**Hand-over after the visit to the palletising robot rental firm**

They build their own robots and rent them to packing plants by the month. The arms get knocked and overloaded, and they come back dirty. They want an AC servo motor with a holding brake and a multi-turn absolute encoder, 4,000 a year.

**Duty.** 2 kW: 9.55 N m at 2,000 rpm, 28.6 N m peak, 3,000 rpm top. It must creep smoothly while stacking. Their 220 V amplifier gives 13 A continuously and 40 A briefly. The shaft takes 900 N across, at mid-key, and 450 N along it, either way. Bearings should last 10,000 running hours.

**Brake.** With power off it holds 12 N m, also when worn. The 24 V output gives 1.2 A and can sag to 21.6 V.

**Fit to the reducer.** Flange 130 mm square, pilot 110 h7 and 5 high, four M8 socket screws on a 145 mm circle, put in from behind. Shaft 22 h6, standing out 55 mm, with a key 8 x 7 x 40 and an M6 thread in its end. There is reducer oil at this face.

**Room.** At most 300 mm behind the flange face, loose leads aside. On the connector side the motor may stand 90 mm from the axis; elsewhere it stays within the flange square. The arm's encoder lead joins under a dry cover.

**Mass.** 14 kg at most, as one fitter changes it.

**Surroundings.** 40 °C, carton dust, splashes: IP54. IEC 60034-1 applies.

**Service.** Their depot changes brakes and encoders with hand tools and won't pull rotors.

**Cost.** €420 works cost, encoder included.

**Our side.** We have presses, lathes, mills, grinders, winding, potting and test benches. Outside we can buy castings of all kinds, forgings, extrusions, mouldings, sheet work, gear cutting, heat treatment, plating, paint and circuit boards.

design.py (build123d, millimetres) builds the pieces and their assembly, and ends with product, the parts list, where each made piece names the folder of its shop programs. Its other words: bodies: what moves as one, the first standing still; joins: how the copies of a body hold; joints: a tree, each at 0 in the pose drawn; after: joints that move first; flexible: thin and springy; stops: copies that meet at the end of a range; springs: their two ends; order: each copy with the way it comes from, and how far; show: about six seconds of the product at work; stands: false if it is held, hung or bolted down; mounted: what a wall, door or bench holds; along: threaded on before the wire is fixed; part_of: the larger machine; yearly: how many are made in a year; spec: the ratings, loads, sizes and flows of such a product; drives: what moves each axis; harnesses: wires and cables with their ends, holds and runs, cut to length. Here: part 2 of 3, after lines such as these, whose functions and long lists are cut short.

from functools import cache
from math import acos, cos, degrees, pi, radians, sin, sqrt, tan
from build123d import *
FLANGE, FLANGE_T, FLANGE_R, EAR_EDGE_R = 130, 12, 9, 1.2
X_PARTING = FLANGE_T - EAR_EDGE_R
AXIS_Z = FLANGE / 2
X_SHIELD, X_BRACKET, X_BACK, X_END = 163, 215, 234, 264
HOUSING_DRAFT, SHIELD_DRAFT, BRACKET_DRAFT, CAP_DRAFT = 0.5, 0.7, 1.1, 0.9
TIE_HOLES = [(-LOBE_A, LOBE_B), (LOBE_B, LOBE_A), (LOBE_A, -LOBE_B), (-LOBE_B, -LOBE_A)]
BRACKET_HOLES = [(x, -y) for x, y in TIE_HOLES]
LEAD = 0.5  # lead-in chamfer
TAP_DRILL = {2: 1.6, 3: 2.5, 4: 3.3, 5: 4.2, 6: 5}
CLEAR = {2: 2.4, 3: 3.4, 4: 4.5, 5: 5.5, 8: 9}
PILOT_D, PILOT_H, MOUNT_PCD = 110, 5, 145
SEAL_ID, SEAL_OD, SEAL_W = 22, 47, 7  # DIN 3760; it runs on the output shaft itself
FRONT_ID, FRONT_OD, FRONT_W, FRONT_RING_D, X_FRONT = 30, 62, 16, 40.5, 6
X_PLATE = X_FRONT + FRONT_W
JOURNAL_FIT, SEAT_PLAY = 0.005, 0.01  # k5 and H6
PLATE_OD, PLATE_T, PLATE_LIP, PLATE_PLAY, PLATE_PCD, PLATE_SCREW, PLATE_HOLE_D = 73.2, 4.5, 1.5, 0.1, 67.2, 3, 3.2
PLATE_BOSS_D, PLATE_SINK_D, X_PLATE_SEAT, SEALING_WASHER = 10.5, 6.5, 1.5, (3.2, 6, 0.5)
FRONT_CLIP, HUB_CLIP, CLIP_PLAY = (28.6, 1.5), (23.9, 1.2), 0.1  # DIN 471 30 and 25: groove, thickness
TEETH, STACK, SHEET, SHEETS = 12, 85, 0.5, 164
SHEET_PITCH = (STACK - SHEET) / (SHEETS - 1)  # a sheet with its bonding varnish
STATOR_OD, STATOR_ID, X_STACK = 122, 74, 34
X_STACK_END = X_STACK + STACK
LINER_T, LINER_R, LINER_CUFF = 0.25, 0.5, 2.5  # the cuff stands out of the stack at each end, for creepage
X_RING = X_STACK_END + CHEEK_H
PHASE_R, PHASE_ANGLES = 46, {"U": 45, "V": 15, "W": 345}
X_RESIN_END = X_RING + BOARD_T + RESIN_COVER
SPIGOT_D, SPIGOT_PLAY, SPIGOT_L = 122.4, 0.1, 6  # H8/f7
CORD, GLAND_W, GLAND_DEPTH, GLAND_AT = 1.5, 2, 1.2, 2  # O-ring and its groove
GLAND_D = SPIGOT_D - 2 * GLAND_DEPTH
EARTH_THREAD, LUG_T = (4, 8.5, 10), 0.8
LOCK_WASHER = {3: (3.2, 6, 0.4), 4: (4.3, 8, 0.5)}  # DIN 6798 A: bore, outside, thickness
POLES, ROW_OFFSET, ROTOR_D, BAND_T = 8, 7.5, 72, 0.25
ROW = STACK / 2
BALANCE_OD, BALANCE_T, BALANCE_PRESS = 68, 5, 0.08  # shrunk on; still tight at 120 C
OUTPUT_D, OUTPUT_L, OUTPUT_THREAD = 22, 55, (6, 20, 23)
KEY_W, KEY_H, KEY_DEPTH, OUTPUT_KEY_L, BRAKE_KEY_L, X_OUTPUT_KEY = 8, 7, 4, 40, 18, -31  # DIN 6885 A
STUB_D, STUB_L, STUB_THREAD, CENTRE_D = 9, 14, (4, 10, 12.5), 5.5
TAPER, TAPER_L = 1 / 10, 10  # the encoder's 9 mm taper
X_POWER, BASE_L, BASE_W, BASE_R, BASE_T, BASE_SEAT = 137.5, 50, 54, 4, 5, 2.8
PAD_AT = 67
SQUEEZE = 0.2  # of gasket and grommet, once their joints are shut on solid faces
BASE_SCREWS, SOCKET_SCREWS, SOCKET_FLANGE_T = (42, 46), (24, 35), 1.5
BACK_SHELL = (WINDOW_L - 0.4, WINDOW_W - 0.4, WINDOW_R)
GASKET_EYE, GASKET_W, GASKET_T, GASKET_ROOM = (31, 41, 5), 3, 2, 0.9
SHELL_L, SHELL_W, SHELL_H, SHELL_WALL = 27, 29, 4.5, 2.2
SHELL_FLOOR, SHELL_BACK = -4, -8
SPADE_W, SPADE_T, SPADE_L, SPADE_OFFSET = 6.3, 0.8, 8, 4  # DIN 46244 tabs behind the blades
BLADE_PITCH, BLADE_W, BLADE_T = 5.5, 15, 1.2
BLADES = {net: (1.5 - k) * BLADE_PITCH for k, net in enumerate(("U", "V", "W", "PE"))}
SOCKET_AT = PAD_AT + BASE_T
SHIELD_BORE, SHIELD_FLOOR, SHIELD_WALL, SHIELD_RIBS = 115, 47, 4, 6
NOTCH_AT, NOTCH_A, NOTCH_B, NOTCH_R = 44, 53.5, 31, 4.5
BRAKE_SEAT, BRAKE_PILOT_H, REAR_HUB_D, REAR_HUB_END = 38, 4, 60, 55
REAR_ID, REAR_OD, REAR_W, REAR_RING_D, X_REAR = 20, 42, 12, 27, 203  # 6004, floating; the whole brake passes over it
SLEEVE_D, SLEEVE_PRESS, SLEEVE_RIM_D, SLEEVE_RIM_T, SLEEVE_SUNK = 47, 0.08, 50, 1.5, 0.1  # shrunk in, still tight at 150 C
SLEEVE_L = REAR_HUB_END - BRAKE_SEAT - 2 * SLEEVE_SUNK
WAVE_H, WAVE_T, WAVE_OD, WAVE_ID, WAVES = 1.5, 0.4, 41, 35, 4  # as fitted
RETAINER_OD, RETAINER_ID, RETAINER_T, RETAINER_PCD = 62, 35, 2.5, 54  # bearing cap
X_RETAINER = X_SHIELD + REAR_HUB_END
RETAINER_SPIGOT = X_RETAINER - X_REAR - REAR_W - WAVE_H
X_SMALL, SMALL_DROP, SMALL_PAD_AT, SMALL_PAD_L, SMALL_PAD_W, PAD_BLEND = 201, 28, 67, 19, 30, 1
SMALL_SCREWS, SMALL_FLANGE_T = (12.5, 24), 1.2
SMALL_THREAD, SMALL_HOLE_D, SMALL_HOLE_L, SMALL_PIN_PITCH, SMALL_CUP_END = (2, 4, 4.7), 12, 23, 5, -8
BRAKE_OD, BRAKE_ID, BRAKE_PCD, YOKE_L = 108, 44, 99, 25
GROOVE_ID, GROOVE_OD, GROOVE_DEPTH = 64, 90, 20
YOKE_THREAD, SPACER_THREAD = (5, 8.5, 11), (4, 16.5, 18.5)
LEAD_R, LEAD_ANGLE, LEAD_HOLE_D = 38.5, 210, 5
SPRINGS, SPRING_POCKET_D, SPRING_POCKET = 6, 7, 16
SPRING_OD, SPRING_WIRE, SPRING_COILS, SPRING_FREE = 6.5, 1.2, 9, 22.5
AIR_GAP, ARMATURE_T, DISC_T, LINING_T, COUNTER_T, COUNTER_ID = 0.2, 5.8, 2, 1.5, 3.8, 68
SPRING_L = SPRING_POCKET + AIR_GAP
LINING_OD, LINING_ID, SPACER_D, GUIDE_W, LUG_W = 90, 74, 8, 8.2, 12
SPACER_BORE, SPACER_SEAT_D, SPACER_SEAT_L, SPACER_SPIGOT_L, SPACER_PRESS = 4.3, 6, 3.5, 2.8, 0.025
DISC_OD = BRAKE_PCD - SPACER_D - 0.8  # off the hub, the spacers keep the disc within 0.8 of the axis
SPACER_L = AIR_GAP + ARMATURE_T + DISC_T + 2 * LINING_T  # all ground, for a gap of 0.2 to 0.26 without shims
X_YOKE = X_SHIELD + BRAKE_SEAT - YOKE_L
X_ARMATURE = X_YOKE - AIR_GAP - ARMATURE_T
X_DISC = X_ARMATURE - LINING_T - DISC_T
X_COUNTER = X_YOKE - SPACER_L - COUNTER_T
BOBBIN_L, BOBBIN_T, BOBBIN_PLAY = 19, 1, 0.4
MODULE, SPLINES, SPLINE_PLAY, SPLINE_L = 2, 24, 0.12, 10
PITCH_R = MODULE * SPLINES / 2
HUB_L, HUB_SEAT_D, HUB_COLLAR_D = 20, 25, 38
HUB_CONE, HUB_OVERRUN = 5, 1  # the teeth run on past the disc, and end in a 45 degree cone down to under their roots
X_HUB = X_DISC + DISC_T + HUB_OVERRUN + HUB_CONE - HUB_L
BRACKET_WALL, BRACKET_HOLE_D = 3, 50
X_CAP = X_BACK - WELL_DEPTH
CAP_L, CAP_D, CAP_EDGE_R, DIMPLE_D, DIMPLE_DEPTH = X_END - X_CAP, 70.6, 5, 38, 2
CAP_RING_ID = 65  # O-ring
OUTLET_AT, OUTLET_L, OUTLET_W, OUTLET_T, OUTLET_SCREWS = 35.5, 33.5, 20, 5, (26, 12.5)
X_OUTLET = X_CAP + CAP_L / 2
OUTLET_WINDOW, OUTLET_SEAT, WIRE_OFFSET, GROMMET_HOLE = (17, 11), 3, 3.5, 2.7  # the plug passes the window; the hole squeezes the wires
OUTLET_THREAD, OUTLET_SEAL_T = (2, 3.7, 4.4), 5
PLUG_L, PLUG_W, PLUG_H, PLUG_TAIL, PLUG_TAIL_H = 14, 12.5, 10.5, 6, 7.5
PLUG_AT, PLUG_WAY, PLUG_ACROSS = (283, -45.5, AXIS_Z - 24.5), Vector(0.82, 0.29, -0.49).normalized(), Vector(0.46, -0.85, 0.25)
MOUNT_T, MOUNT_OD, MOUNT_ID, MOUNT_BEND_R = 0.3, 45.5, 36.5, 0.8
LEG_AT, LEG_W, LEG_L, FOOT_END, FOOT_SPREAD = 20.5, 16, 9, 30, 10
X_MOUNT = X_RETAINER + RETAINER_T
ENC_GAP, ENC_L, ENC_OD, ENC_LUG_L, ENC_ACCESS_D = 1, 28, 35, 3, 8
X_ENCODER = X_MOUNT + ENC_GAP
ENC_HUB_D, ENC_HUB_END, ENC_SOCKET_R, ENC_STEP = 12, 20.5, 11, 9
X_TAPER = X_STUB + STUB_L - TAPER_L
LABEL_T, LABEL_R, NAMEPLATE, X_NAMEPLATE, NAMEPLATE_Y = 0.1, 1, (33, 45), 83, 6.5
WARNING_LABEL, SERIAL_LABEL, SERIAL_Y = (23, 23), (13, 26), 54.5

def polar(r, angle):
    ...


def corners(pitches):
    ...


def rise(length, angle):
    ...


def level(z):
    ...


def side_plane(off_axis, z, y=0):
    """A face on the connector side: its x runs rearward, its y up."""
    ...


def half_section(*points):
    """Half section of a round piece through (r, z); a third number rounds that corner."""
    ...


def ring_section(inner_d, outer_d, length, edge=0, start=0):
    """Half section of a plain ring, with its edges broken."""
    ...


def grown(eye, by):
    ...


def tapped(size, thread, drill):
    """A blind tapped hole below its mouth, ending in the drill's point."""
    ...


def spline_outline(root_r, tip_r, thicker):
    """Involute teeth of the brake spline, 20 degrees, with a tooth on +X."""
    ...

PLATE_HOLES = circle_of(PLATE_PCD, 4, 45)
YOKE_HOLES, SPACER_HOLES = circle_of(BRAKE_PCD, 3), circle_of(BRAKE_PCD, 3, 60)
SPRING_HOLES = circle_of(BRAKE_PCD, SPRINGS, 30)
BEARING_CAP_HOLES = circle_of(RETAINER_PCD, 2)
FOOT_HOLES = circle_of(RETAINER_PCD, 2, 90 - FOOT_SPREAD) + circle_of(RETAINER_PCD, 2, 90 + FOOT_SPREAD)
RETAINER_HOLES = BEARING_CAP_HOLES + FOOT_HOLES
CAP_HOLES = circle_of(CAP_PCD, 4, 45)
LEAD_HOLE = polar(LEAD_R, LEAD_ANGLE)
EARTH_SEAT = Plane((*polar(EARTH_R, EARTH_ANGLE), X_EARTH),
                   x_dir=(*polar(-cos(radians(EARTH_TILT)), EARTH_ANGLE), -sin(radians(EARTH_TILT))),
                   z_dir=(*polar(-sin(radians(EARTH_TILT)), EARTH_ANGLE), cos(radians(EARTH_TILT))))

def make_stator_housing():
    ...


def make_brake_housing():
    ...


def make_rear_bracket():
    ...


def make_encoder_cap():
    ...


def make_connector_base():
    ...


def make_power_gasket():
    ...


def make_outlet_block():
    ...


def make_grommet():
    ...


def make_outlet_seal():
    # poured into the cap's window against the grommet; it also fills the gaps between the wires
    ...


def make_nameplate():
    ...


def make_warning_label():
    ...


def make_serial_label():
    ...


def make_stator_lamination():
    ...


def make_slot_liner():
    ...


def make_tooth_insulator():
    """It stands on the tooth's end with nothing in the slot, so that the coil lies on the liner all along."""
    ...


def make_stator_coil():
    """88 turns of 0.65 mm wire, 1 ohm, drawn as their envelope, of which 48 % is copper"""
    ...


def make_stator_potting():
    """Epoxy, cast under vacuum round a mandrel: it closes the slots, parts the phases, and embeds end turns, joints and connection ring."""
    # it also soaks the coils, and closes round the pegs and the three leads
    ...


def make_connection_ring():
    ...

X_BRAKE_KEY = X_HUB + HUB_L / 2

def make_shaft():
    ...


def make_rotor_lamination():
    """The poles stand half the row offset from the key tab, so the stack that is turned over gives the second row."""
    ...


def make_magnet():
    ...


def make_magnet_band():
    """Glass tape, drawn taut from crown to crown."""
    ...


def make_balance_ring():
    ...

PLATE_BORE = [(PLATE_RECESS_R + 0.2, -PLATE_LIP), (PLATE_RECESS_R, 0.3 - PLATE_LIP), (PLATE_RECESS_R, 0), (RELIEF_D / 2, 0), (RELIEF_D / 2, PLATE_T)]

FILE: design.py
PLATE_RIM = [(PLATE_OD / 2 - LEAD, -PLATE_LIP), (PLATE_OD / 2, LEAD - PLATE_LIP), (PLATE_OD / 2, PLATE_T)]


def make_bearing_plate():
    with BuildPart() as plate:
        revolve(half_section(*PLATE_RIM, *PLATE_BORE[::-1]), Axis.Z)
        with Locations(PLATE_HOLES):
            Hole(PLATE_SCREW / 2)
    return plate.part


REAR_SEAT_R, SLEEVE_R = (REAR_OD + SEAT_PLAY) / 2, (SLEEVE_D + SLEEVE_PRESS) / 2
SLEEVE_BORE = [(REAR_SEAT_R + 0.3, SLEEVE_L), (REAR_SEAT_R, SLEEVE_L - 0.3), (REAR_SEAT_R, 2 * LEAD), (REAR_SEAT_R + 2 * LEAD, 0)]
SLEEVE_OUTSIDE = [(SLEEVE_R - LEAD, SLEEVE_L), (SLEEVE_R, SLEEVE_L - 2 * LEAD), (SLEEVE_R, SLEEVE_RIM_T), (SLEEVE_RIM_D / 2, SLEEVE_RIM_T), (SLEEVE_RIM_D / 2, 0)]


def make_bearing_sleeve():
    """The floating bearing's steel seat. The magnet body shuts its rim in."""
    with BuildPart() as sleeve:
        revolve(half_section(*SLEEVE_BORE, *SLEEVE_OUTSIDE[::-1]), Axis.Z)
    return sleeve.part


RETAINER_SPIGOT_D = REAR_OD - 0.08


def make_bearing_cap():
    spigot_r = RETAINER_SPIGOT_D / 2
    with BuildPart() as cap:
        revolve(half_section((RETAINER_ID / 2, -RETAINER_SPIGOT), (spigot_r - 0.3, -RETAINER_SPIGOT), (spigot_r, 0.3 - RETAINER_SPIGOT), (spigot_r, 0), (RETAINER_OD / 2, 0),
                             (RETAINER_OD / 2, RETAINER_T), (RETAINER_ID / 2, RETAINER_T)), Axis.Z)
        with Locations(RETAINER_HOLES):
            Hole(CLEAR[3] / 2)
    return cap.part


# ======== Brake

YOKE_OD = BRAKE_OD - SPIGOT_PLAY


def make_magnet_body():
    with BuildPart() as body:
        revolve(ring_section(BRAKE_ID, YOKE_OD, YOKE_L, LEAD), Axis.Z)
        revolve(ring_section(GROOVE_ID, GROOVE_OD, GROOVE_DEPTH), Axis.Z, mode=Mode.SUBTRACT)
        with Locations(SPRING_HOLES):
            Cylinder(SPRING_POCKET_D / 2, 2 * SPRING_POCKET, mode=Mode.SUBTRACT)
        with Locations(SPACER_HOLES):
            add(tapped(*SPACER_THREAD), rotation=(180, 0, 0), mode=Mode.SUBTRACT)
            Cylinder(SPACER_SEAT_D / 2, 2 * SPACER_SEAT_L, mode=Mode.SUBTRACT)
        with Locations(level(YOKE_L)):
            with Locations(YOKE_HOLES):
                add(tapped(*YOKE_THREAD), mode=Mode.SUBTRACT)
            with Locations(LEAD_HOLE):
                Hole(LEAD_HOLE_D / 2)
    return body.part


BOBBIN_R0, BOBBIN_R1 = (GROOVE_ID + BOBBIN_PLAY) / 2, (GROOVE_OD - BOBBIN_PLAY) / 2


def winding_section(outer_r):
    """The room between the bobbin's cheeks, which open outward."""
    inner_r = BOBBIN_R0 + BOBBIN_T
    root = BOBBIN_T + rise(BOBBIN_R1 - inner_r, 2)
    rim = root - rise(outer_r - inner_r, 2)
    return half_section((inner_r, root), (outer_r, rim), (outer_r, BOBBIN_L - rim), (inner_r, BOBBIN_L - root))


def make_brake_bobbin():
    with BuildPart() as bobbin:
        revolve(half_section((BOBBIN_R0 + 0.1, 0), (BOBBIN_R1, 0), (BOBBIN_R1, BOBBIN_L), (BOBBIN_R0 - 0.1, BOBBIN_L)), Axis.Z)
        revolve(winding_section(BOBBIN_R1), Axis.Z, mode=Mode.SUBTRACT)
        with Locations((*LEAD_HOLE, BOBBIN_L)):
            Hole(LEAD_HOLE_D / 2, 3)
    return bobbin.part


def make_brake_coil():
    """800 turns of 0.425 mm wire in 23 layers, taped over, 23.7 ohms, drawn as their envelope"""
    with BuildPart() as coil:
        revolve(winding_section(BOBBIN_R1 - 0.5), Axis.Z)
    return coil.part


def make_potting():
    # the resin also fills the gaps round the coil and the hole of its leads
    with BuildPart() as resin:
        revolve(ring_section(GROOVE_ID, GROOVE_OD, GROOVE_DEPTH - BOBBIN_L - 0.3, start=0.3), Axis.Z)
    return resin.part


def make_brake_spring():
    with BuildPart() as spring:
        revolve(ring_section(SPRING_OD - 2 * SPRING_WIRE, SPRING_OD, SPRING_L), Axis.Z)
    return spring.part


def make_armature():
    with BuildPart() as armature:
        with BuildSketch():
            Circle(BRAKE_OD / 2)
            Circle(BRAKE_ID / 2, mode=Mode.SUBTRACT)
            with PolarLocations(BRAKE_PCD / 2 + 5, 3, 60):  # forks that ride on the spacers and take the torque
                SlotCenterToCenter(10, GUIDE_W, mode=Mode.SUBTRACT)
        extrude(amount=ARMATURE_T)
        Cone(BRAKE_ID / 2 + HUB_CONE, BRAKE_ID / 2, HUB_CONE, align=(Align.CENTER, Align.CENTER, Align.MIN), mode=Mode.SUBTRACT)  # clear of the hub's cone
    return armature.part


def make_counterplate():
    with BuildPart() as plate:
        with BuildSketch() as outline:
            Circle(LINING_OD / 2 + 2)
            with PolarLocations(BRAKE_PCD / 2 - 4, 3, 60):
                SlotCenterToCenter(8, LUG_W)
            fillet(outline.vertices().sort_by_distance((0, 0, 0))[:6], 3)
            Circle(COUNTER_ID / 2, mode=Mode.SUBTRACT)
        extrude(amount=COUNTER_T)
        with Locations(SPACER_HOLES):
            Hole(CLEAR[4] / 2)
    return plate.part


SPACER_SPIGOT_R, SPACER_END = (SPACER_SEAT_D + SPACER_PRESS) / 2, SPACER_L + SPACER_SPIGOT_L
SPACER_OUTSIDE = [(SPACER_SPIGOT_R - 0.2, SPACER_END), (SPACER_SPIGOT_R, SPACER_END - LEAD), (SPACER_SPIGOT_R, SPACER_L), (SPACER_D / 2, SPACER_L), (SPACER_D / 2, 0)]


def make_brake_spacer():
    """Its spigot is pressed into the magnet body, up to the shoulder."""
    with BuildPart() as spacer:
        revolve(half_section((SPACER_BORE / 2, 0), *SPACER_OUTSIDE[::-1], (SPACER_BORE / 2, SPACER_END)), Axis.Z)
    return spacer.part


DISC_TIP_R = PITCH_R - 0.7 * MODULE


def disc_bore():
    return spline_outline(DISC_TIP_R, PITCH_R + 1.15 * MODULE, SPLINE_PLAY)


def make_brake_disc():
    with BuildPart() as disc:
        with BuildSketch():
            Circle(DISC_OD / 2)
        extrude(amount=DISC_T)
        extrude(disc_bore(), DISC_T, dir=(0, 0, 1), mode=Mode.SUBTRACT)
    return disc.part


def make_brake_lining():
    with BuildPart() as lining:
        revolve(ring_section(LINING_ID, LINING_OD, LINING_T), Axis.Z)
    return lining.part


HUB_BORE, HUB_KEYWAY_W, HUB_KEYWAY_TO = HUB_SEAT_D + 0.02, KEY_W + 0.02, HUB_SEAT_D / 2 + 3.3  # DIN 6885
HUB_LEAD_IN = [(PITCH_R + MODULE - HUB_CONE, HUB_L), (PITCH_R + MODULE + LEAD, HUB_L - HUB_CONE - LEAD)]


def make_brake_hub():
    with BuildPart() as hub:
        extrude(Pos(0, 0, HUB_L - SPLINE_L) * spline_outline(PITCH_R - 1.25 * MODULE, PITCH_R + MODULE, 0), SPLINE_L, dir=(0, 0, 1))
        Cylinder(HUB_COLLAR_D / 2, HUB_L, align=(Align.CENTER, Align.CENTER, Align.MIN))
        # lead-in for the disc, which is slid on unseen
        revolve(half_section(*HUB_LEAD_IN, (PITCH_R + 2 * MODULE, HUB_L)), Axis.Z, mode=Mode.SUBTRACT)
        Hole(HUB_BORE / 2)
        chamfer(hub.edges().filter_by(GeomType.CIRCLE).filter_by(lambda e: abs(e.radius - HUB_BORE / 2) < 0.001), LEAD)
        with BuildSketch():
            Rectangle(HUB_KEYWAY_W, HUB_KEYWAY_TO, align=(Align.CENTER, Align.MIN))
        extrude(amount=HUB_L, mode=Mode.SUBTRACT)
    return hub.part


# ======== Encoder: one bought unit, closed and calibrated; its preloaded bearings, disc and board stay undrawn

def make_spring_mount():
    """A ring on two pairs of bent legs, crosswise. Each pair gives across its own flat and is stiff against turning; the ring gives along the axis."""
    outer, under = LEG_AT + MOUNT_T, LEG_L - MOUNT_T
    with BuildPart() as mount:
        with BuildSketch(level(under)):
            Circle(MOUNT_OD / 2)
            Rectangle(2 * (LEG_AT - MOUNT_BEND_R), 2 * (LEG_AT - MOUNT_BEND_R), mode=Mode.INTERSECT)
        extrude(amount=MOUNT_T)
        # one pair is riveted to the body's lugs, the other stands on feet
        top = [(0, under), (LEG_AT, under, MOUNT_BEND_R)], [(outer, LEG_L, MOUNT_BEND_R + MOUNT_T), (0, LEG_L)]
        tab = [(LEG_AT, ENC_GAP), (outer, ENC_GAP)]
        foot = [(LEG_AT, 0, MOUNT_BEND_R + MOUNT_T), (FOOT_END, 0), (FOOT_END, MOUNT_T), (outer, MOUNT_T, MOUNT_BEND_R)]
        for end, angle in ((tab, 0), (foot, 90)):
            leg = extrude(half_section(*top[0], *end, *top[1]), LEG_W / 2, both=True, mode=Mode.PRIVATE)
            with PolarLocations(0, 2, angle):
                add(leg)
        Hole(MOUNT_ID / 2)
        with Locations(FOOT_HOLES):
            Hole(CLEAR[3] / 2)
    return mount.part


def make_encoder_body():
    r, room_r = ENC_OD / 2, ENC_HUB_D / 2 + 0.05
    with BuildPart() as body:
        revolve(half_section((room_r, 0), (r, 0), (r, ENC_L, 1), (ENC_ACCESS_D / 2, ENC_L), (ENC_ACCESS_D / 2, ENC_HUB_END + LEAD), (room_r, ENC_HUB_END + LEAD)), Axis.Z)
        with BuildSketch():
            Rectangle(2 * LEG_AT, LEG_W)
            Circle(room_r, mode=Mode.SUBTRACT)
        extrude(amount=ENC_LUG_L)
        # its socket faces up from a step, so that the bracket's hole passes over plug and wires
        with Locations((0, ENC_SOCKET_R, ENC_L)):
            Box(ENC_OD, r, ENC_STEP, align=(Align.CENTER, Align.MIN, Align.MAX), mode=Mode.SUBTRACT)
    return body.part


def make_encoder_hub():
    """The screw draws it tight on the taper, clear of the shaft's end; an M5 screw jacks it off."""
    front, depth = X_TAPER - X_ENCODER, TAPER_L + 1
    with BuildPart() as hub:
        revolve(half_section((STUB_D / 2, front), (ENC_HUB_D / 2, front), (ENC_HUB_D / 2, ENC_HUB_END), (TAP_DRILL[5] / 2, ENC_HUB_END), (TAP_DRILL[5] / 2, front + depth),
                             ((STUB_D - TAPER * depth) / 2, front + depth)), Axis.Z)
    return hub.part


# ======== Bought parts

def plain_ring(inner_d, outer_d, length, edge=0):
    with BuildPart() as ring:
        revolve(ring_section(inner_d, outer_d, length, edge), Axis.Z)
    return ring.part


def ball_bearing(bore, ring_d, outside, width):
    """The outer ring with its seals and ball row, and the inner ring in whose groove the balls run"""
    pitch_r, ball_r, edge = (bore + outside) / 4, 0.15 * (outside - bore), min(width / 16, 0.6)
    with BuildPart() as outer:
        revolve(ring_section(ring_d + 0.1, outside, width, edge), Axis.Z)
        with Locations((0, 0, width / 2)):
            Torus(pitch_r, ball_r)
    with BuildPart() as inner:
        revolve(ring_section(bore, ring_d, width, edge), Axis.Z)
        with Locations((0, 0, width / 2)):
            Torus(pitch_r, ball_r + 0.04, mode=Mode.SUBTRACT)
    return outer.part, inner.part


def socket_screw(size, length):
    """ISO 4762"""
    head, key = {2: (3.8, 1.5), 3: (5.5, 2.5), 4: (7, 3), 5: (8.5, 4)}[size]
    r, edge = size / 2, size / 10
    with BuildPart() as screw:
        revolve(half_section((0, -length), (r - edge, -length), (r, edge - length), (r, 0), (head / 2, 0), (head / 2, size - edge), (head / 2 - edge, size), (0, size)), Axis.Z)
        with BuildSketch(level(size)):
            RegularPolygon(key / 2, 6, major_radius=False)
        extrude(amount=-0.55 * size, mode=Mode.SUBTRACT)
    return screw.part


def pan_screw(size, length):
    """ISO 7045"""
    head, height = {2: (4, 1.6), 3: (5.6, 2.4), 4: (8, 3.1)}[size]
    r, edge = size / 2, size / 10
    with BuildPart() as screw:
        revolve(half_section((0, -length), (r - edge, -length), (r, edge - length), (r, 0), (head / 2, 0), (head / 2, height, 0.55 * height), (0, height)), Axis.Z)
        with BuildSketch(level(height)):
            Rectangle(0.9 * size, size / 4)
            Rectangle(size / 4, 0.9 * size)
        extrude(amount=-0.6 * height, mode=Mode.SUBTRACT)
    return screw.part


def lock_washer(size):
    """DIN 6798 A, pressed flat"""
    bore, outside, thickness = LOCK_WASHER[size]
    with BuildPart() as washer:
        with BuildSketch():
            Circle(outside / 2)
            Circle(bore / 2, mode=Mode.SUBTRACT)
            with PolarLocations(outside / 2, 2 * size + 3):
                Rectangle(size / 2, 0.2, mode=Mode.SUBTRACT)
        extrude(amount=thickness)
    return washer.part


def o_ring(bore):
    with BuildPart() as ring:
        Torus((bore + CORD) / 2, CORD / 2)
    return ring.part


def make_receptacle_o_ring():
    """Stretched by 4 % round the receptacle's back shell."""
    with BuildPart() as ring:
        with BuildSketch(mode=Mode.PRIVATE) as middle:
            RectangleRounded(*grown(BACK_SHELL, CORD / 2))
        path = middle.wire()
        with BuildSketch(Plane(path @ 0, z_dir=path % 0)):
            Circle(CORD / 2)
        sweep(path=path)
    return ring.part


def parallel_key(length):
    with BuildPart() as key:
        with BuildSketch():
            SlotOverall(length, KEY_W)
        extrude(amount=KEY_H)
        chamfer(key.edges().filter_by(Plane.XY), 0.3)
    return key.part


def circlip(groove_d, thickness):
    """DIN 471"""
    r = groove_d / 2
    with BuildPart() as clip:
        with BuildSketch():
            with Locations((0, -0.8)):
                Circle(r + 2.7)
            with Locations((0, r + 1.8)):
                RectangleRounded(12, 6, 2)
            Circle(r, mode=Mode.SUBTRACT)
            Rectangle(2, 2 * r, align=(Align.CENTER, Align.MIN), mode=Mode.SUBTRACT)
            with Locations((-3.4, r + 2.2), (3.4, r + 2.2)):
                Circle(1, mode=Mode.SUBTRACT)
        extrude(amount=thickness)
    return clip.part


def make_shaft_seal():
    """The oil lip faces the reducer; a dust lip stands behind it."""
    r0, r1 = SEAL_ID / 2, SEAL_OD / 2
    with BuildPart() as seal:
        revolve(half_section((r1, 0), (r1, SEAL_W - 0.7), (r1 - 0.4, SEAL_W), (r0, SEAL_W), (r0, SEAL_W - 0.5), (r0 + 1.2, SEAL_W - 2), (r0, 2.2), (r0, 1.8), (r0 + 0.9, 0.8),
                             (r0 + 3, 0.8), (r0 + 3, 3), (r0 + 2.4, SEAL_W - 1.8), (r1 - 1.8, SEAL_W - 1.8), (r1 - 1.8, 0)), Axis.Z)
    return seal.part


def make_wave_washer():
    """Drawn a tenth into the bearing and the cap, on which it presses."""
    swing = (WAVE_H - WAVE_T) / 2 + 0.1
    rims = [Edge.make_spline([Vector(*polar(d / 2, a), (WAVE_H - WAVE_T) / 2 + swing * cos(radians(WAVES * a))) for a in range(0, 360, 15)], periodic=True) for d in (WAVE_ID, WAVE_OD)]
    with BuildPart() as washer:
        extrude(Face.make_surface_from_curves(*rims), WAVE_T, dir=(0, 0, 1))
    return washer.part


def make_power_contact():
    with BuildPart() as contact:
        with BuildSketch(Plane.XZ) as blade:
            with Locations((0, SHELL_FLOOR)):
                Rectangle(BLADE_W, SHELL_H - SHELL_FLOOR - 1, align=(Align.CENTER, Align.MIN))
            chamfer(blade.vertices().group_by(Axis.Y)[-1], 1)
        extrude(amount=BLADE_T / 2, both=True)
        with BuildSketch(level(SHELL_FLOOR)):
            with Locations((SPADE_OFFSET, 0)):
                Rectangle(SPADE_W, SPADE_T)
        extrude(amount=SHELL_BACK - SHELL_FLOOR - SPADE_L)
    return contact.part


def make_power_receptacle():
    with BuildPart() as shell:
        with BuildSketch():
            RectangleRounded(SOCKET_SCREWS[0] + 8, SOCKET_SCREWS[1] + 6, 3)
        extrude(amount=SOCKET_FLANGE_T)
        # latch lugs at both ends
        with BuildSketch():
            RectangleRounded(BASE_L - 4, SHELL_W + 3, 2)
            Rectangle(SHELL_L + 2, BASE_W, mode=Mode.SUBTRACT)
            with GridLocations(BASE_L - 4, 0, 2, 1):
                Rectangle(12, 14, mode=Mode.SUBTRACT)
        extrude(amount=3)
        with BuildSketch():
            RectangleRounded(SHELL_L, SHELL_W, 5.5)
        extrude(amount=SHELL_H)
        fillet(shell.edges().group_by(Axis.Z)[-1], 0.8)
        with BuildSketch():
            RectangleRounded(*BACK_SHELL)
        extrude(amount=SHELL_BACK)
        with BuildSketch(level(SHELL_FLOOR)):
            RectangleRounded(SHELL_L - 2 * SHELL_WALL, SHELL_W - 2 * SHELL_WALL, 3.5)
            with Locations((-SHELL_L / 2 + SHELL_WALL, -BLADE_PITCH)):  # key
                Rectangle(3, 2.5, mode=Mode.SUBTRACT)
        extrude(amount=SHELL_H - SHELL_FLOOR, mode=Mode.SUBTRACT)
        with BuildSketch():
            with Locations([(SPADE_OFFSET, y) for y in BLADES.values()]):
                Rectangle(SPADE_W, SPADE_T)
        extrude(amount=SHELL_BACK, mode=Mode.SUBTRACT)
        with Locations(corners(SOCKET_SCREWS)):
            Hole(CLEAR[2] / 2)
    return shell.part


def make_brake_socket_flange():
    with BuildPart() as flange:
        with BuildSketch():
            RectangleRounded(SMALL_PAD_L - 1, SMALL_PAD_W - 1, 2.5)
            Circle(SMALL_HOLE_D / 2 - 0.3, mode=Mode.SUBTRACT)
        extrude(amount=SMALL_FLANGE_T)
        with Locations(corners(SMALL_SCREWS)):
            Hole(CLEAR[2] / 2)
    return flange.part


def make_brake_receptacle():
    with BuildPart() as shell:
        with BuildSketch(level(SMALL_FLANGE_T)):
            RectangleRounded(SMALL_PAD_L - 1, 22, 7)
        extrude(amount=2.8)
        fillet(shell.edges().group_by(Axis.Z)[-1], 0.8)
        with BuildSketch(level(SMALL_FLANGE_T + 1)):  # groove for the plug's seal
            RectangleRounded(SMALL_PAD_L - 4, 19, 5.5)
            RectangleRounded(SMALL_PAD_L - 7, 16, 4, mode=Mode.SUBTRACT)
        extrude(amount=2, mode=Mode.SUBTRACT)
        with BuildSketch(level(SMALL_FLANGE_T)):
            Circle(SMALL_HOLE_D / 2 - 0.3)
        extrude(amount=SMALL_CUP_END + 1)
        with BuildSketch(level(-2)):
            RectangleRounded(6, 9, 2)
            with Locations((3, 0)):  # keyway
                Rectangle(2, 2)
        extrude(amount=8, mode=Mode.SUBTRACT)
        with GridLocations(0, SMALL_PIN_PITCH, 1, 2):
            Hole(0.75)
    return shell.part


def make_brake_contact():
    with BuildPart() as pin:
        revolve(half_section((0, SMALL_CUP_END), (0.75, SMALL_CUP_END), (0.75, 3, 0.6), (0, 3)), Axis.Z)
    return pin.part


def make_encoder_plug():
    """Wires enter at z = 0; the shroud and its latch frame face +Z."""
    with BuildPart() as plug:
        with BuildSketch():
            Rectangle(PLUG_W, PLUG_TAIL_H)
        extrude(amount=PLUG_TAIL)
        with BuildSketch(level(PLUG_TAIL)):
            Rectangle(PLUG_W, PLUG_H)
        extrude(amount=PLUG_L - PLUG_TAIL)
        with BuildSketch(level(PLUG_L)):
            Rectangle(PLUG_W - 2.2, 5.4)
        extrude(amount=-7, mode=Mode.SUBTRACT)
        with BuildSketch():
            with GridLocations(2, 2, 4, 2):
                Rectangle(1.4, 1.4)
        extrude(amount=3, mode=Mode.SUBTRACT)
        for way in (-1, 1):  # latch windows and lance pockets
            with Locations((0, way * PLUG_H / 2, (PLUG_L + PLUG_TAIL) / 2)):
                Box(PLUG_W - 3.5, 3.4, 4.5, mode=Mode.SUBTRACT)
            with Locations((0, way * PLUG_TAIL_H / 2, PLUG_TAIL / 2 + 0.5)), GridLocations(2.4, 0, 4, 1):
                Box(1.8, 2.4, 4, mode=Mode.SUBTRACT)
    return plug.part


# ======== Places in the product

def at(x, spot=(0, 0), turn=0):
    """On the axis, or off it by spot, at station x, facing rearward."""
    return Pos(x, 0, AXIS_Z) * Plane.YZ.location * Pos(*spot) * Rot(0, 0, turn)


def forward(x, spot=(0, 0)):
    """The same, turned over about the upright."""
    return at(x, spot) * Rot(0, 180, 0)


def on_side(x, off_axis, spot=(0, 0), drop=0):
    return at(0) * side_plane(off_axis, x, -drop).location * Pos(*spot)


def point(place):
    return [round(v, 2) for v in place.position]


def copies(name, count):
    return [f"{name}-{k + 1}" for k in range(count)]


TOOTH_ANGLES = [k * 360 / TEETH for k in range(TEETH)]
ROWS = [(X_STACK, ROW_OFFSET / 2), (X_STACK + ROW, -ROW_OFFSET / 2)]
EARTH_PLACE = Plane(at(0) * EARTH_SEAT.location)
PLUG_PLACE = Plane(PLUG_AT, x_dir=PLUG_ACROSS - PLUG_WAY * PLUG_ACROSS.dot(PLUG_WAY), z_dir=PLUG_WAY)
SMALL_PINS = [(0, SMALL_PIN_PITCH / 2), (0, -SMALL_PIN_PITCH / 2)]
X_BOBBIN = X_YOKE + GROOVE_DEPTH - BOBBIN_L

if __name__ == "__main__":
    stator_sheet, rotor_sheet, insulator, coil = make_stator_lamination(), make_rotor_lamination(), make_tooth_insulator(), make_stator_coil()
    magnet, band, balance_ring, liner = make_magnet(), make_magnet_band(), make_balance_ring(), make_slot_liner()
    spring, spacer, lining, blade, pin = make_brake_spring(), make_brake_spacer(), make_brake_lining(), make_power_contact(), make_brake_contact()
    front_outer, front_inner = ball_bearing(FRONT_ID, FRONT_RING_D, FRONT_OD, FRONT_W)
    rear_outer, rear_inner = ball_bearing(REAR_ID, REAR_RING_D, REAR_OD, REAR_W)
    assembly = Compound(children=[
        at(0) * make_stator_housing(),  # Stator housing-1
        at(X_SHIELD) * make_brake_housing(),  # Brake housing-1
        at(X_BRACKET) * make_rear_bracket(),  # Rear bracket-1
        at(X_CAP) * make_encoder_cap(),  # Encoder cap-1

        *[at(X_SHIELD + NOTCH_AT, p) * socket_screw(5, 55) for p in TIE_HOLES],  # Tie screw
        *[at(X_BACK, p) * socket_screw(5, 30) for p in BRACKET_HOLES],  # Bracket screw
        *[forward(X_CAP - BRACKET_WALL, p) * socket_screw(3, 8) for p in CAP_HOLES],  # Cap screw
        *[at(x) * o_ring(GLAND_D) for x in (X_SHIELD - GLAND_AT - GLAND_W / 2, X_BRACKET + GLAND_AT + GLAND_W / 2)],  # Joint O-ring
        at(X_CAP - GLAND_DEPTH / 2) * o_ring(CAP_RING_ID),  # Cap O-ring-1
        # front end
        at(-PILOT_H) * make_shaft_seal(),  # Shaft seal-1
        at(X_FRONT) * front_outer,  # Front bearing outer ring-1
        at(X_FRONT) * front_inner,  # Front bearing inner ring-1
        at(X_PLATE) * make_bearing_plate(),  # Bearing plate-1
        *[forward(X_PLATE_SEAT, p) * plain_ring(*SEALING_WASHER) for p in PLATE_HOLES],  # Sealing washer
        *[forward(X_PLATE_SEAT - SEALING_WASHER[2], p) * socket_screw(PLATE_SCREW, 25) for p in PLATE_HOLES],  # Plate screw
        # stator
        *[at(X_STACK + k * SHEET_PITCH) * stator_sheet for k in range(SHEETS)],  # Stator lamination
        *[at(X_STACK - LINER_CUFF, turn=a) * liner for a in TOOTH_ANGLES],  # Slot liner
        *[at(X_STACK_END, turn=a) * insulator for a in TOOTH_ANGLES],  # Tooth insulator
        *[at(X_STACK, turn=a) * Rot(180, 0, 0) * insulator for a in TOOTH_ANGLES],  # Tooth insulator
        *[at(X_STACK + STACK / 2, turn=a) * coil for a in TOOTH_ANGLES],  # Stator coil
        at(X_RING) * make_connection_ring(),  # Connection ring-1
        at(X_STACK + STACK / 2) * make_stator_potting(),  # Stator potting-1
        # rotor
        at(0) * make_shaft(),  # Shaft-1
        *[at(X_STACK + k * SHEET_PITCH) * rotor_sheet for k in range(SHEETS // 2)],  # Rotor lamination
        *[forward(X_STACK + k * SHEET_PITCH + SHEET) * rotor_sheet for k in range(SHEETS // 2, SHEETS)],  # Rotor lamination
        *[at(x + ROW / 2, turn=turn + k * 360 / POLES) * magnet for x, turn in ROWS for k in range(POLES)],  # Rotor magnet
        *[at(x + ROW / 2, turn=turn) * band for x, turn in ROWS],  # Magnet band
        *[at(x) * balance_ring for x in (X_STACK - BALANCE_T, X_STACK_END)],  # Balance ring
        at(X_FRONT - FRONT_CLIP[1]) * circlip(*FRONT_CLIP),  # Circlip-1
        at(X_HUB + HUB_L) * circlip(*HUB_CLIP),  # Hub circlip-1
        Pos(X_OUTPUT_KEY, 0, AXIS_Z + OUTPUT_D / 2 - KEY_DEPTH) * parallel_key(OUTPUT_KEY_L),  # Output key-1
        Pos(X_BRAKE_KEY, 0, AXIS_Z + HUB_SEAT_D / 2 - KEY_DEPTH) * parallel_key(BRAKE_KEY_L),  # Brake key-1
        # brake
        at(X_HUB) * make_brake_hub(),  # Brake hub-1
        at(X_DISC) * make_brake_disc(),  # Brake disc-1
        *[at(x) * lining for x in (X_DISC - LINING_T, X_DISC + DISC_T)],  # Brake lining
        at(X_YOKE) * make_magnet_body(),  # Magnet body-1
        at(X_BOBBIN) * make_brake_bobbin(),  # Brake bobbin-1
        at(X_BOBBIN) * make_brake_coil(),  # Brake coil-1
        at(X_YOKE) * make_potting(),  # Potting-1
        *[at(X_YOKE - AIR_GAP, p) * spring for p in SPRING_HOLES],  # Brake spring
        at(X_ARMATURE) * make_armature(),  # Armature-1
        *[at(X_YOKE - SPACER_L, p) * spacer for p in SPACER_HOLES],  # Brake spacer
        at(X_COUNTER) * make_counterplate(),  # Counterplate-1
        *[forward(X_COUNTER, p) * socket_screw(4, 30) for p in SPACER_HOLES],  # Counterplate screw
        *[at(X_SHIELD + SHIELD_FLOOR + SHIELD_WALL, p) * socket_screw(5, 20) for p in YOKE_HOLES],  # Brake screw
        # rear bearing
        at(X_SHIELD + BRAKE_SEAT + SLEEVE_SUNK) * make_bearing_sleeve(),  # Bearing sleeve-1
        at(X_REAR) * rear_outer,  # Rear bearing outer ring-1
        at(X_REAR) * rear_inner,  # Rear bearing inner ring-1
        at(X_REAR + REAR_W) * make_wave_washer(),  # Wave washer-1
        at(X_RETAINER) * make_bearing_cap(),  # Bearing cap-1
        *[at(X_MOUNT, p) * socket_screw(3, 8) for p in BEARING_CAP_HOLES],  # Bearing cap screw
        # encoder
        at(X_MOUNT) * make_spring_mount(),  # Spring mount-1
        *[at(X_MOUNT + MOUNT_T, p) * socket_screw(3, 8) for p in FOOT_HOLES],  # Mount screw
        at(X_ENCODER) * make_encoder_body(),  # Encoder body-1
        at(X_ENCODER) * make_encoder_hub(),  # Encoder hub-1
        at(X_ENCODER + ENC_HUB_END) * socket_screw(4, 20),  # Hub screw-1
        # power connector
        on_side(X_POWER, PAD_AT - SQUEEZE * GASKET_T / 2) * make_power_gasket(),  # Power gasket-1
        on_side(X_POWER, PAD_AT) * make_connector_base(),  # Connector base-1
        *[on_side(X_POWER, PAD_AT + BASE_SEAT, p) * lock_washer(3) for p in corners(BASE_SCREWS)],  # Base washer
        *[on_side(X_POWER, PAD_AT + BASE_SEAT + LOCK_WASHER[3][2], p) * pan_screw(3, 8) for p in corners(BASE_SCREWS)],  # Base screw
        on_side(X_POWER, SOCKET_AT - GLAND_DEPTH / 2) * make_receptacle_o_ring(),  # Receptacle O-ring-1
        on_side(X_POWER, SOCKET_AT) * make_power_receptacle(),  # Power receptacle-1
        *[on_side(X_POWER, SOCKET_AT, (0, y)) * blade for y in BLADES.values()],  # Power contact
        *[on_side(X_POWER, SOCKET_AT + SOCKET_FLANGE_T, p) * pan_screw(2, 4) for p in corners(SOCKET_SCREWS)],  # Receptacle screw
        EARTH_PLACE.offset(LUG_T).location * lock_washer(4),  # Earth washer-1
        EARTH_PLACE.offset(LUG_T + LOCK_WASHER[4][2]).location * pan_screw(4, 8),  # Earth screw-1
        # brake connector
        on_side(X_SMALL, SMALL_PAD_AT - GLAND_DEPTH / 2, drop=SMALL_DROP) * o_ring(SMALL_HOLE_D),  # Brake O-ring-1
        on_side(X_SMALL, SMALL_PAD_AT, drop=SMALL_DROP) * make_brake_socket_flange(),  # Brake receptacle flange-1
        on_side(X_SMALL, SMALL_PAD_AT, drop=SMALL_DROP) * make_brake_receptacle(),  # Brake receptacle-1
        *[on_side(X_SMALL, SMALL_PAD_AT, p, SMALL_DROP) * pin for p in SMALL_PINS],  # Brake contact
        *[on_side(X_SMALL, SMALL_PAD_AT + SMALL_FLANGE_T, p, SMALL_DROP) * pan_screw(2, 4) for p in corners(SMALL_SCREWS)],  # Brake receptacle screw
        # encoder outlet
        on_side(X_OUTLET, OUTLET_AT) * make_grommet(),  # Grommet-1
        on_side(X_OUTLET, OUTLET_AT) * make_outlet_block(),  # Outlet block-1
        on_side(X_OUTLET, OUTLET_AT) * make_outlet_seal(),  # Outlet seal-1
        *[on_side(X_OUTLET, OUTLET_AT + OUTLET_SEAT, p) * socket_screw(2, 6) for p in corners(OUTLET_SCREWS)],  # Outlet screw
        PLUG_PLACE.location * make_encoder_plug(),  # Encoder plug-1
        # labels
        Pos(X_NAMEPLATE, NAMEPLATE_Y, FLANGE - rise(X_NAMEPLATE - X_PARTING, HOUSING_DRAFT)) * Rot(0, HOUSING_DRAFT, 0) * make_nameplate(),  # Nameplate-1
        at(X_END - DIMPLE_DEPTH) * make_warning_label(),  # Warning label-1
        at(X_BACK, (SERIAL_Y, 0)) * make_serial_label(),  # Serial label-1
    ])


# ======== The product

FRONT, REAR, SIDE, ABOVE = [-1, 0, 0], [1, 0, 0], [0, -1, 0], [0, 0, 1]
INWARD = [0, 1, 0]
STATOR_SHEETS, ROTOR_SHEETS = copies("Stator lamination", SHEETS), copies("Rotor lamination", SHEETS)
COILS, INSULATORS, MAGNETS = copies("Stator coil", TEETH), copies("Tooth insulator", 2 * TEETH), copies("Rotor magnet", 2 * POLES)
POWER_SOCKET = "flanged power receptacle, 4 blade contacts with 6.3 tabs, 250 V 20 A, keyed"
BRAKE_SOCKET = "flanged brake receptacle, 2 pins, 50 V 3 A, keyed"
BEARING_6206 = "sealed ball bearing 6206-2RS 30x62x16"
BEARING_6004 = "sealed ball bearing 6004-2RS 20x42x12"
ENCODER = ("multi-turn absolute servo encoder 35 mm with stator coupling, taper 9 mm 1:10, 17 + 16 bits, RS-485, 5 V 0.15 A, "
           "for a 3.6 V battery, with low-battery and overheat alarms, rated 115 C")
ENCODER_PARTS = ["Encoder body-1", "Encoder hub-1", "Spring mount-1"]
PIGTAIL = [("+5V", "red", 0.15), ("GND", "black", 0.15), ("SD+", "brown", 0.03), ("SD-", "blue", 0.03), ("VBAT", "orange", 0.001), ("GND", "violet", 0.001), ("FG", "white", 0)]


def made(name, material, finish, **more):
    return {name: {"folder": name.lower().replace(" ", "_"), "material": material, "finish": finish, **more}}


def put(names, way=None, travel=30):
    return {"put": [names] if isinstance(names, str) else names, **({"from": way, "travel": travel} if way else {})}


def in_place(name, how):
    return {"put": [name], "in_place": how}


def rotor_row(name, sheets, magnets):
    return {"group": name, "steps": [put(sheets[0]), *[put(sheet, REAR, 5) for sheet in sheets[1:]], put(magnets, REAR, 50)]}


def over_resin(r, angle, height):
    return point(at(X_RESIN_END + height, polar(r, angle)))


def staked(r, angle):
    return {"by": "glue", "on": "Stator potting-1", "at": over_resin(r, angle, 1.3), "along": [0, *polar(1, angle + 90)], "after": "Earth screw-1"}


product = {
    "name": "AC servo motor, 130 mm flange, 2 kW, with holding brake and absolute encoder",
    "yearly": 4000,
    "part_of": "industrial robot",
    "stands": False,
    "mounted": ["Stator housing-1"],  # its flange is bolted to the robot's reducer
    "pieces": {
        **made("Stator housing", "aluminium A356", "black paint"),
        **made("Brake housing", "aluminium A356", "aluminium"),
        **made("Rear bracket", "aluminium A380", "black paint"),
        **made("Encoder cap", "aluminium A380", "black paint"),
        **made("Connector base", "aluminium A380", "black paint"),
        **made("Power gasket", "rubber NBR", "black rubber"),
        **made("Outlet block", "PBT-GF30", "black plastic"),
        **made("Grommet", "rubber NBR", "black rubber"),
        **made("Nameplate", "PET", "white plastic"),
        **made("Serial label", "PET", "white plastic"),
        **made("Stator lamination", "electrical steel M400-50A", "steel"),
        **made("Slot liner", "PET", "white plastic"),
        **made("Tooth insulator", "PPS-GF40", "#d8c9a0 plastic"),
        **made("Connection ring", "FR4", "green plastic"),
        **made("Shaft", "alloy steel 42CrMo4", "steel"),
        **made("Rotor lamination", "electrical steel M400-50A", "steel"),
        **made("Balance ring", "aluminium 6061-T6", "aluminium"),
        **made("Bearing plate", "steel C45", "zinc steel"),
        **made("Bearing sleeve", "steel C45", "steel"),
        **made("Bearing cap", "aluminium 6061-T6", "aluminium"),
        **made("Magnet body", "mild steel S235", "zinc steel"),
        **made("Brake bobbin", "PA6-GF30 V0", "#e8e2d0 plastic"),
        **made("Brake spring", "spring steel", "steel"),
        **made("Armature", "mild steel S235", "steel"),
        **made("Counterplate", "mild steel S235", "steel"),
        **made("Brake spacer", "stainless steel 303", "stainless steel"),
        **made("Brake disc", "steel C45", "blackened steel"),
        **made("Brake hub", "steel C45", "blackened steel"),
        "Stator coil": {"bought": "enamelled copper wire 0.65 mm, class F, 88 turns wound on the tooth", "material": "copper", "finish": "copper", "grams": 57},
        "Brake coil": {"bought": "enamelled copper wire 0.425 mm, grade 1, 800 turns wound on the bobbin, 24 V 24 W", "material": "copper", "finish": "copper", "grams": 246},
        "Stator potting": {"bought": "filled epoxy potting resin, class F, 0.8 W/mK", "material": "epoxy", "finish": "black plastic", "grams": 242},
        "Potting": {"bought": "epoxy potting resin", "material": "epoxy", "finish": "black plastic", "grams": 4},
        "Outlet seal": {"bought": "elastic epoxy potting resin", "material": "epoxy", "finish": "black plastic", "grams": 1},
        "Brake lining": {"bought": "friction lining ring 90x74x1.5 for holding brakes, aramid and resin, static friction 0.4 or more on ground steel",
                         "material": "friction lining", "finish": "#6b5138 plastic", "grams": 6},
        "Encoder body": {"bought": ENCODER, "material": "aluminium", "finish": "aluminium", "grams": 45},
        "Encoder hub": {"bought": ENCODER, "material": "stainless steel", "finish": "stainless steel", "grams": 13},
        "Spring mount": {"bought": ENCODER, "material": "stainless spring steel 301", "finish": "stainless steel", "grams": 3},
        "Rotor magnet": {"bought": "sintered NdFeB arc magnet N38SH, 22.6 x 7 x 42, nickel plated", "material": "NdFeB", "finish": "nickel", "grams": 42},
        "Magnet band": {"bought": "woven glass banding tape, wound under tension", "material": "glass fabric", "finish": "#d9d2a8 plastic", "grams": 4},
        "Front bearing outer ring": {"bought": BEARING_6206, "material": "steel", "finish": "steel", "grams": 135},
        "Front bearing inner ring": {"bought": BEARING_6206, "material": "steel", "finish": "steel", "grams": 65},
        "Rear bearing outer ring": {"bought": BEARING_6004, "material": "steel", "finish": "steel", "grams": 46},
        "Rear bearing inner ring": {"bought": BEARING_6004, "material": "steel", "finish": "steel", "grams": 23},
        "Shaft seal": {"bought": "radial shaft seal DIN 3760 AS 22x47x7 FKM", "material": "rubber FKM", "finish": "#5a3524 rubber", "grams": 15},
        "Wave washer": {"bought": "bearing preload wave washer 35x41x0.4, 4 waves, 3 high when free, 100 N", "material": "spring steel", "finish": "blackened steel", "flexible": True, "grams": 1.1},
        "Circlip": {"bought": "circlip DIN 471 30x1.5", "material": "spring steel", "finish": "blackened steel", "flexible": True, "grams": 3.3},
        "Hub circlip": {"bought": "circlip DIN 471 25x1.2", "material": "spring steel", "finish": "blackened steel", "flexible": True, "grams": 1.9},
        "Sealing washer": {"bought": "copper sealing washer 3.2x6x0.5", "material": "copper", "finish": "copper", "grams": 0.1},
        "Output key": {"bought": "parallel key DIN 6885 A 8x7x40", "material": "steel C45", "finish": "steel", "grams": 17},
        "Brake key": {"bought": "parallel key DIN 6885 A 8x7x18", "material": "steel C45", "finish": "steel", "grams": 7},
        "Joint O-ring": {"bought": "ORING 120x1.5", "material": "rubber NBR"},
        "Cap O-ring": {"bought": "ORING 65x1.5", "material": "rubber NBR"},
        "Brake O-ring": {"bought": "ORING 12x1.5", "material": "rubber NBR"},
        "Receptacle O-ring": {"bought": "O-ring, bore 30 when free, cord 1.5", "material": "rubber NBR", "finish": "black rubber", "grams": 0.2},
        "Power receptacle": {"bought": POWER_SOCKET, "material": "PBT-GF30 V0", "finish": "black plastic", "grams": 10},
        "Power contact": {"bought": POWER_SOCKET, "material": "brass", "finish": "gold", "grams": 1.5},
        "Brake receptacle": {"bought": BRAKE_SOCKET, "material": "PBT-GF30 V0", "finish": "black plastic", "grams": 2},
        "Brake receptacle flange": {"bought": BRAKE_SOCKET, "material": "aluminium", "finish": "aluminium", "grams": 1.3},
        "Brake contact": {"bought": BRAKE_SOCKET, "material": "brass", "finish": "nickel", "grams": 0.2},
        "Encoder plug": {"bought": "in-line crimp plug, two rows of four ways at 2 mm, latching", "material": "PA6", "finish": "black plastic", "grams": 1.5},
        "Warning label": {"bought": "self-adhesive label 23x23, printed with the hot-surface sign ISO 7010 W017", "material": "PET", "finish": "#f2c200 plastic", "grams": 0.07},
        "Tie screw": {"bought": "ISO4762 M5x55", "finish": "blackened steel"},
        "Bracket screw": {"bought": "ISO4762 M5x30", "finish": "blackened steel"},
        "Brake screw": {"bought": "ISO4762 M5x20"},
        "Plate screw": {"bought": "ISO4762 M3x25"},  # class 12.9
        "Counterplate screw": {"bought": "ISO4762 M4x30"},
        "Hub screw": {"bought": "ISO4762 M4x20"},
        "Cap screw": {"bought": "ISO4762 M3x8"},
        "Bearing cap screw": {"bought": "ISO4762 M3x8"},
        "Mount screw": {"bought": "ISO4762 M3x8"},
        "Outlet screw": {"bought": "ISO4762 M2x6", "finish": "brass"},
        "Earth screw": {"bought": "ISO7045 M4x8"},
        "Base screw": {"bought": "ISO7045 M3x8", "finish": "zinc steel"},
        "Base washer": {"bought": "serrated lock washer DIN 6798 A 3.2", "material": "spring steel", "finish": "zinc steel", "grams": 0.06},
        "Earth washer": {"bought": "serrated lock washer DIN 6798 A 4.3", "material": "spring steel", "finish": "zinc steel", "grams": 0.14},
        "Receptacle screw": {"bought": "ISO7045 M2x4", "finish": "blackened steel"},
        "Brake receptacle screw": {"bought": "ISO7045 M2x4", "finish": "zinc steel"},
    },
    "bodies": {
        "frame": ["Stator housing-1"],
        # the lined disc also floats along its spline, by half the air gap when the brake lifts
        "rotor": ["Shaft-1", *ROTOR_SHEETS, *MAGNETS, *copies("Magnet band", 2), *copies("Balance ring", 2), "Circlip-1", "Hub circlip-1",
                  "Output key-1", "Brake key-1", "Front bearing inner ring-1", "Rear bearing inner ring-1", "Brake hub-1", "Brake disc-1", *copies("Brake lining", 2),
                  "Encoder hub-1", "Hub screw-1"],
        "armature": ["Armature-1"],
    },
    "joins": [
        # the sheets are bonded to each other by their varnish, and each stack to its seat; the stator's epoxy sets at 100 C, so the housing shrinks onto it
        *[[a, b, "glue"] for stack in (STATOR_SHEETS, ROTOR_SHEETS) for a, b in zip(stack, stack[1:])],
        *[[sheet, "Stator housing-1", "glue"] for sheet in STATOR_SHEETS],
        *[[sheet, "Shaft-1", "glue"] for sheet in ROTOR_SHEETS],
        # the potting bonds the wound stator into one block, so no solder joint carries a load
        *[[name, "Stator potting-1", "glue"] for name in (*copies("Slot liner", TEETH), *INSULATORS, *COILS, "Connection ring-1", STATOR_SHEETS[0], STATOR_SHEETS[-1])],
        *[[name, "Connection ring-1", "solder"] for name in COILS],
        # each magnet is bonded to all the sheets of its row
        *[[name, ROTOR_SHEETS[SHEETS // 4 + k // POLES * SHEETS // 2], "glue"] for k, name in enumerate(MAGNETS)],
        *[[f"Magnet band-{k // POLES + 1}", name, "glue"] for k, name in enumerate(MAGNETS)],
        *[[name, "Shaft-1", "press"] for name in (*copies("Balance ring", 2), "Front bearing inner ring-1", "Rear bearing inner ring-1", "Output key-1", "Brake key-1")],
        ["Shaft seal-1", "Stator housing-1", "press"],  # drawn as fitted: its jacket is sold 0.2 larger, its lips 1 smaller
        ["Bearing sleeve-1", "Brake housing-1", "press"],
        *[[name, "Magnet body-1", "press"] for name in copies("Brake spacer", 3)],
        *[[name, "Brake disc-1", "glue"] for name in copies("Brake lining", 2)],
        ["Brake coil-1", "Brake bobbin-1", "linked"],
        ["Brake bobbin-1", "Magnet body-1", "glue"],
        ["Potting-1", "Magnet body-1", "glue"],
        ["Outlet seal-1", "Encoder cap-1", "glue"],
        ["Nameplate-1", "Stator housing-1", "glue"],
        ["Warning label-1", "Encoder cap-1", "glue"],
        ["Serial label-1", "Rear bracket-1", "glue"],
    ],
    "joints": [
        {"name": "shaft", "type": "hinge", "on": "frame", "moves": "rotor", "at": point(at(X_FRONT + FRONT_W / 2)), "axis": REAR, "after": {"brake": AIR_GAP}},
        {"name": "brake", "type": "slide", "on": "frame", "moves": "armature", "at": point(at(X_ARMATURE)), "axis": REAR, "range": [0, AIR_GAP]},
    ],
    "stops": [
        {"joint": "brake", "at": 0, "between": ["Armature-1", "Brake lining-2"]},
        {"joint": "brake", "at": AIR_GAP, "between": ["Armature-1", "Magnet body-1"]},
    ],
    "springs": [{"copy": name, "from": ["frame", point(at(X_YOKE + SPRING_POCKET, p))], "to": ["armature", point(at(X_YOKE - AIR_GAP, p))]}
                for name, p in zip(copies("Brake spring", SPRINGS), SPRING_HOLES)],
    "drives": [
        {"joint": "shaft", "by": ["Stator coil-1", "Rotor magnet-1"], "rated": 9.55, "peak": 28.6, "speed": 18000, "brake": True},
        {"joint": "brake", "by": ["Magnet body-1", "Armature-1"], "rated": 900, "peak": 900, "speed": 3},  # an electromagnet that only pulls
    ],
    # Supply, all from the robot's cabinet, which holds the fuses and limits the current against overheating:
    #   U, V, W   servo amplifier, 220 V, 11.4 A rated, 34 A at peak torque -> power receptacle -> harness Power -> connection ring -> 12 coils in star
    #   PE        power receptacle -> harness Power -> earth screw in the stator housing; bare joint faces and serrated washers earth the other castings
    #   24 V      brake output with its suppressor, 1 A -> brake receptacle -> harness Brake -> brake coil; the stop circuit cuts it, and the springs brake
    #   5 V       amplifier's encoder port, 0.15 A, with RS-485 and the 3.6 V battery -> encoder plug -> harness Encoder -> encoder, which also reports overheating
    "harnesses": [
        # The leads are soldered to the ring on the bench, before potting. Their insulated, latching crimp terminals reach out through the window.
        {"name": "Power", "after": "Connection ring-1",
         "ends": {**{f"pin{net}": {"on": f"Power contact-{k + 1}", "by": "spade 6.3", "at": point(on_side(X_POWER, SOCKET_AT + SHELL_BACK - 1, (SPADE_OFFSET, y))),
                                   "out": INWARD, "row": REAR, "keyed": "wire colours, marked beside the tabs"} for k, (net, y) in enumerate(BLADES.items())},
                  **{f"pad{net}": {"board": "Connection ring-1", "ref": f"J{k + 1}", "out": REAR} for k, net in enumerate(PHASE_ANGLES)},
                  "lug": {"on": "Earth screw-1", "by": "ring M4", "at": point(EARTH_PLACE.location), "out": list(EARTH_PLACE.x_dir), "row": list(EARTH_PLACE.z_dir)}},
         # the slack is laid round the potting's face, where silicone holds it away from the rotor
         "holds": {"dabU": staked(54, 120), "dabV": staked(43, 120), "dabV2": staked(55, 55), "dabW": staked(43, 240), "dabW2": staked(53, 305)},
         "runs": [["pinU", 51, "dabU", 75, over_resin(48, 65, 10), "padU"],
                  ["pinV", 49, over_resin(42, 155, 4), "dabV", 60, "dabV2", 47, over_resin(50, 27, 10), "padV"],
                  ["pinW", 49, over_resin(42, 205, 4), "dabW", 60, "dabW2", 47, over_resin(50, 333, 10), "padW"],
                  ["pinPE", 44, over_resin(45, 201, 16), "lug"]],
         "wires": [*[[net, f"pin{net}.1", f"pad{net}.1", f"AWG16 PTFE 600 V {colour}", 11.4] for net, colour in zip(PHASE_ANGLES, ("red", "white", "black"))],
                   ["PE", "pinPE.1", "lug.1", "AWG16 PTFE 600 V green-yellow"]]},
        {"name": "Brake", "after": "Brake O-ring-1",
         "ends": {"coil": {"on": "Brake coil-1", "by": "lead", "at": point(at(X_BOBBIN + BOBBIN_L - BOBBIN_T, LEAD_HOLE)), "out": REAR, "row": ABOVE, "pitch": 1.4},
                  "socket": {"on": "Brake receptacle-1", "by": "solder", "at": point(on_side(X_SMALL, SMALL_PAD_AT + SMALL_CUP_END, drop=SMALL_DROP)), "out": INWARD,
                             "row": ABOVE, "pitch": SMALL_PIN_PITCH}},
         # long enough to be soldered outside; the slack lies between two ribs behind the magnet body
         "runs": [{"via": ["coil", 60, *[point(at(X_SHIELD + BRAKE_SEAT + 5, polar(r, angle))) for r, angle in ((36, 222), (45, 230), (51, 216))], "socket"],
                   "cover": "sleeve"}],
         "wires": [["BRK+", "socket.1", "coil.1", "AWG22 PTFE yellow", 1], ["BRK-", "socket.2", "coil.2", "AWG22 PTFE yellow", 1]]},
        # Made up and sealed in the cover on the bench. Its loop lets the cover stand 90 off while it is plugged, and then lies round the closed encoder.
        {"name": "Encoder", "after": "Encoder plug-1",
         "ends": {"socket": {"on": "Encoder body-1", "by": "JST GH 7", "at": point(at(X_ENCODER + ENC_L - ENC_STEP / 2, (0, ENC_SOCKET_R))), "out": ABOVE, "row": INWARD},
                  "plug": {"on": "Encoder plug-1", "drawn": "Encoder plug-1", "by": "DF11 2x4", "at": list(PLUG_AT), "out": list(-PLUG_WAY), "row": list(PLUG_PLACE.x_dir),
                           "fitted_in_place": True}},
         "holds": {"seal": {"by": "Outlet seal-1", "at": point(on_side(X_OUTLET + WIRE_OFFSET, OUTLET_AT - OUTLET_SEAL_T / 2)), "along": SIDE}},
         "runs": [{"via": ["socket", 130, *[point(at(X_OUTLET + WIRE_OFFSET, polar(23, angle))) for angle in (45, 0, -45, -90, -135)], "seal"], "cover": "twisted"},
                  {"via": ["seal", 52, [254, -48, AXIS_Z - 5], [263, -49, AXIS_Z - 11], [273, -48, AXIS_Z - 17], "plug"], "cover": "twisted"}],
         "wires": [[net, f"socket.{k + 1}", f"plug.{k + 1}", f"AWG26 PTFE {colour}", amps] for k, (net, colour, amps) in enumerate(PIGTAIL)]},
    ],
    # Every screw that has no serrated washer is set with threadlocker.
    "order": [
        put("Stator housing-1"),
        {"group": "stator", "steps": [
            put(STATOR_SHEETS[0]),
            *[put(sheet, REAR, 5) for sheet in STATOR_SHEETS[1:]],
            put(copies("Slot liner", TEETH), REAR, 95),
            put(INSULATORS[:TEETH], REAR, 50),
            put(INSULATORS[TEETH:], FRONT, 50),
            *[in_place(name, "wound") for name in COILS],
            put("Connection ring-1", REAR, 10),
            in_place("Stator potting-1", "poured")]},  # after a surge test; 1500 V to the core follow
        put("@stator", REAR, 145),
        put("Power gasket-1", SIDE),
        put("Connector base-1", SIDE),
        put(copies("Base washer", 4), SIDE),
        put(copies("Base screw", 4), SIDE),
        put("Receptacle O-ring-1", SIDE),
        put(["Power receptacle-1", *copies("Power contact", 4)], SIDE),
        put(copies("Receptacle screw", 4), SIDE),
        put("Earth washer-1", list(EARTH_PLACE.z_dir), 45),
        put("Earth screw-1", list(EARTH_PLACE.z_dir), 45),
        {"group": "rotor", "steps": [
            put("Shaft-1"),
            put("Balance ring-1", REAR, 210),
            rotor_row("front row", ROTOR_SHEETS[:SHEETS // 2], MAGNETS[:POLES]),
            put("@front row", REAR, 205),
            rotor_row("rear row", ROTOR_SHEETS[SHEETS // 2:], MAGNETS[POLES:]),
            put("@rear row", REAR, 160),
            put("Balance ring-2", REAR, 120),
            *[in_place(name, "wound") for name in copies("Magnet band", 2)],
            put("Brake key-1", ABOVE, 40),
            put("Brake hub-1", REAR, 90),
            put("Hub circlip-1", REAR, 70),
            put("Bearing plate-1", FRONT, 90),
            put(["Front bearing outer ring-1", "Front bearing inner ring-1"], FRONT, 85),  # both bearings go on warm
            put("Circlip-1", FRONT, 70),
            put(["Rear bearing outer ring-1", "Rear bearing inner ring-1"], REAR, 40)]},
        put("@rotor", REAR, 230),  # in a guide, against the magnets' pull; two long studs lead the plate to its holes
        put(copies("Sealing washer", 4), FRONT, 60),
        put(copies("Plate screw", 4), FRONT, 85),  # to 2 N m: they clamp the outer ring with 13 kN
        put("Shaft seal-1", FRONT, 65),  # over a thin sleeve that keeps its lips off the keyseat
        put("Output key-1", ABOVE, 70),
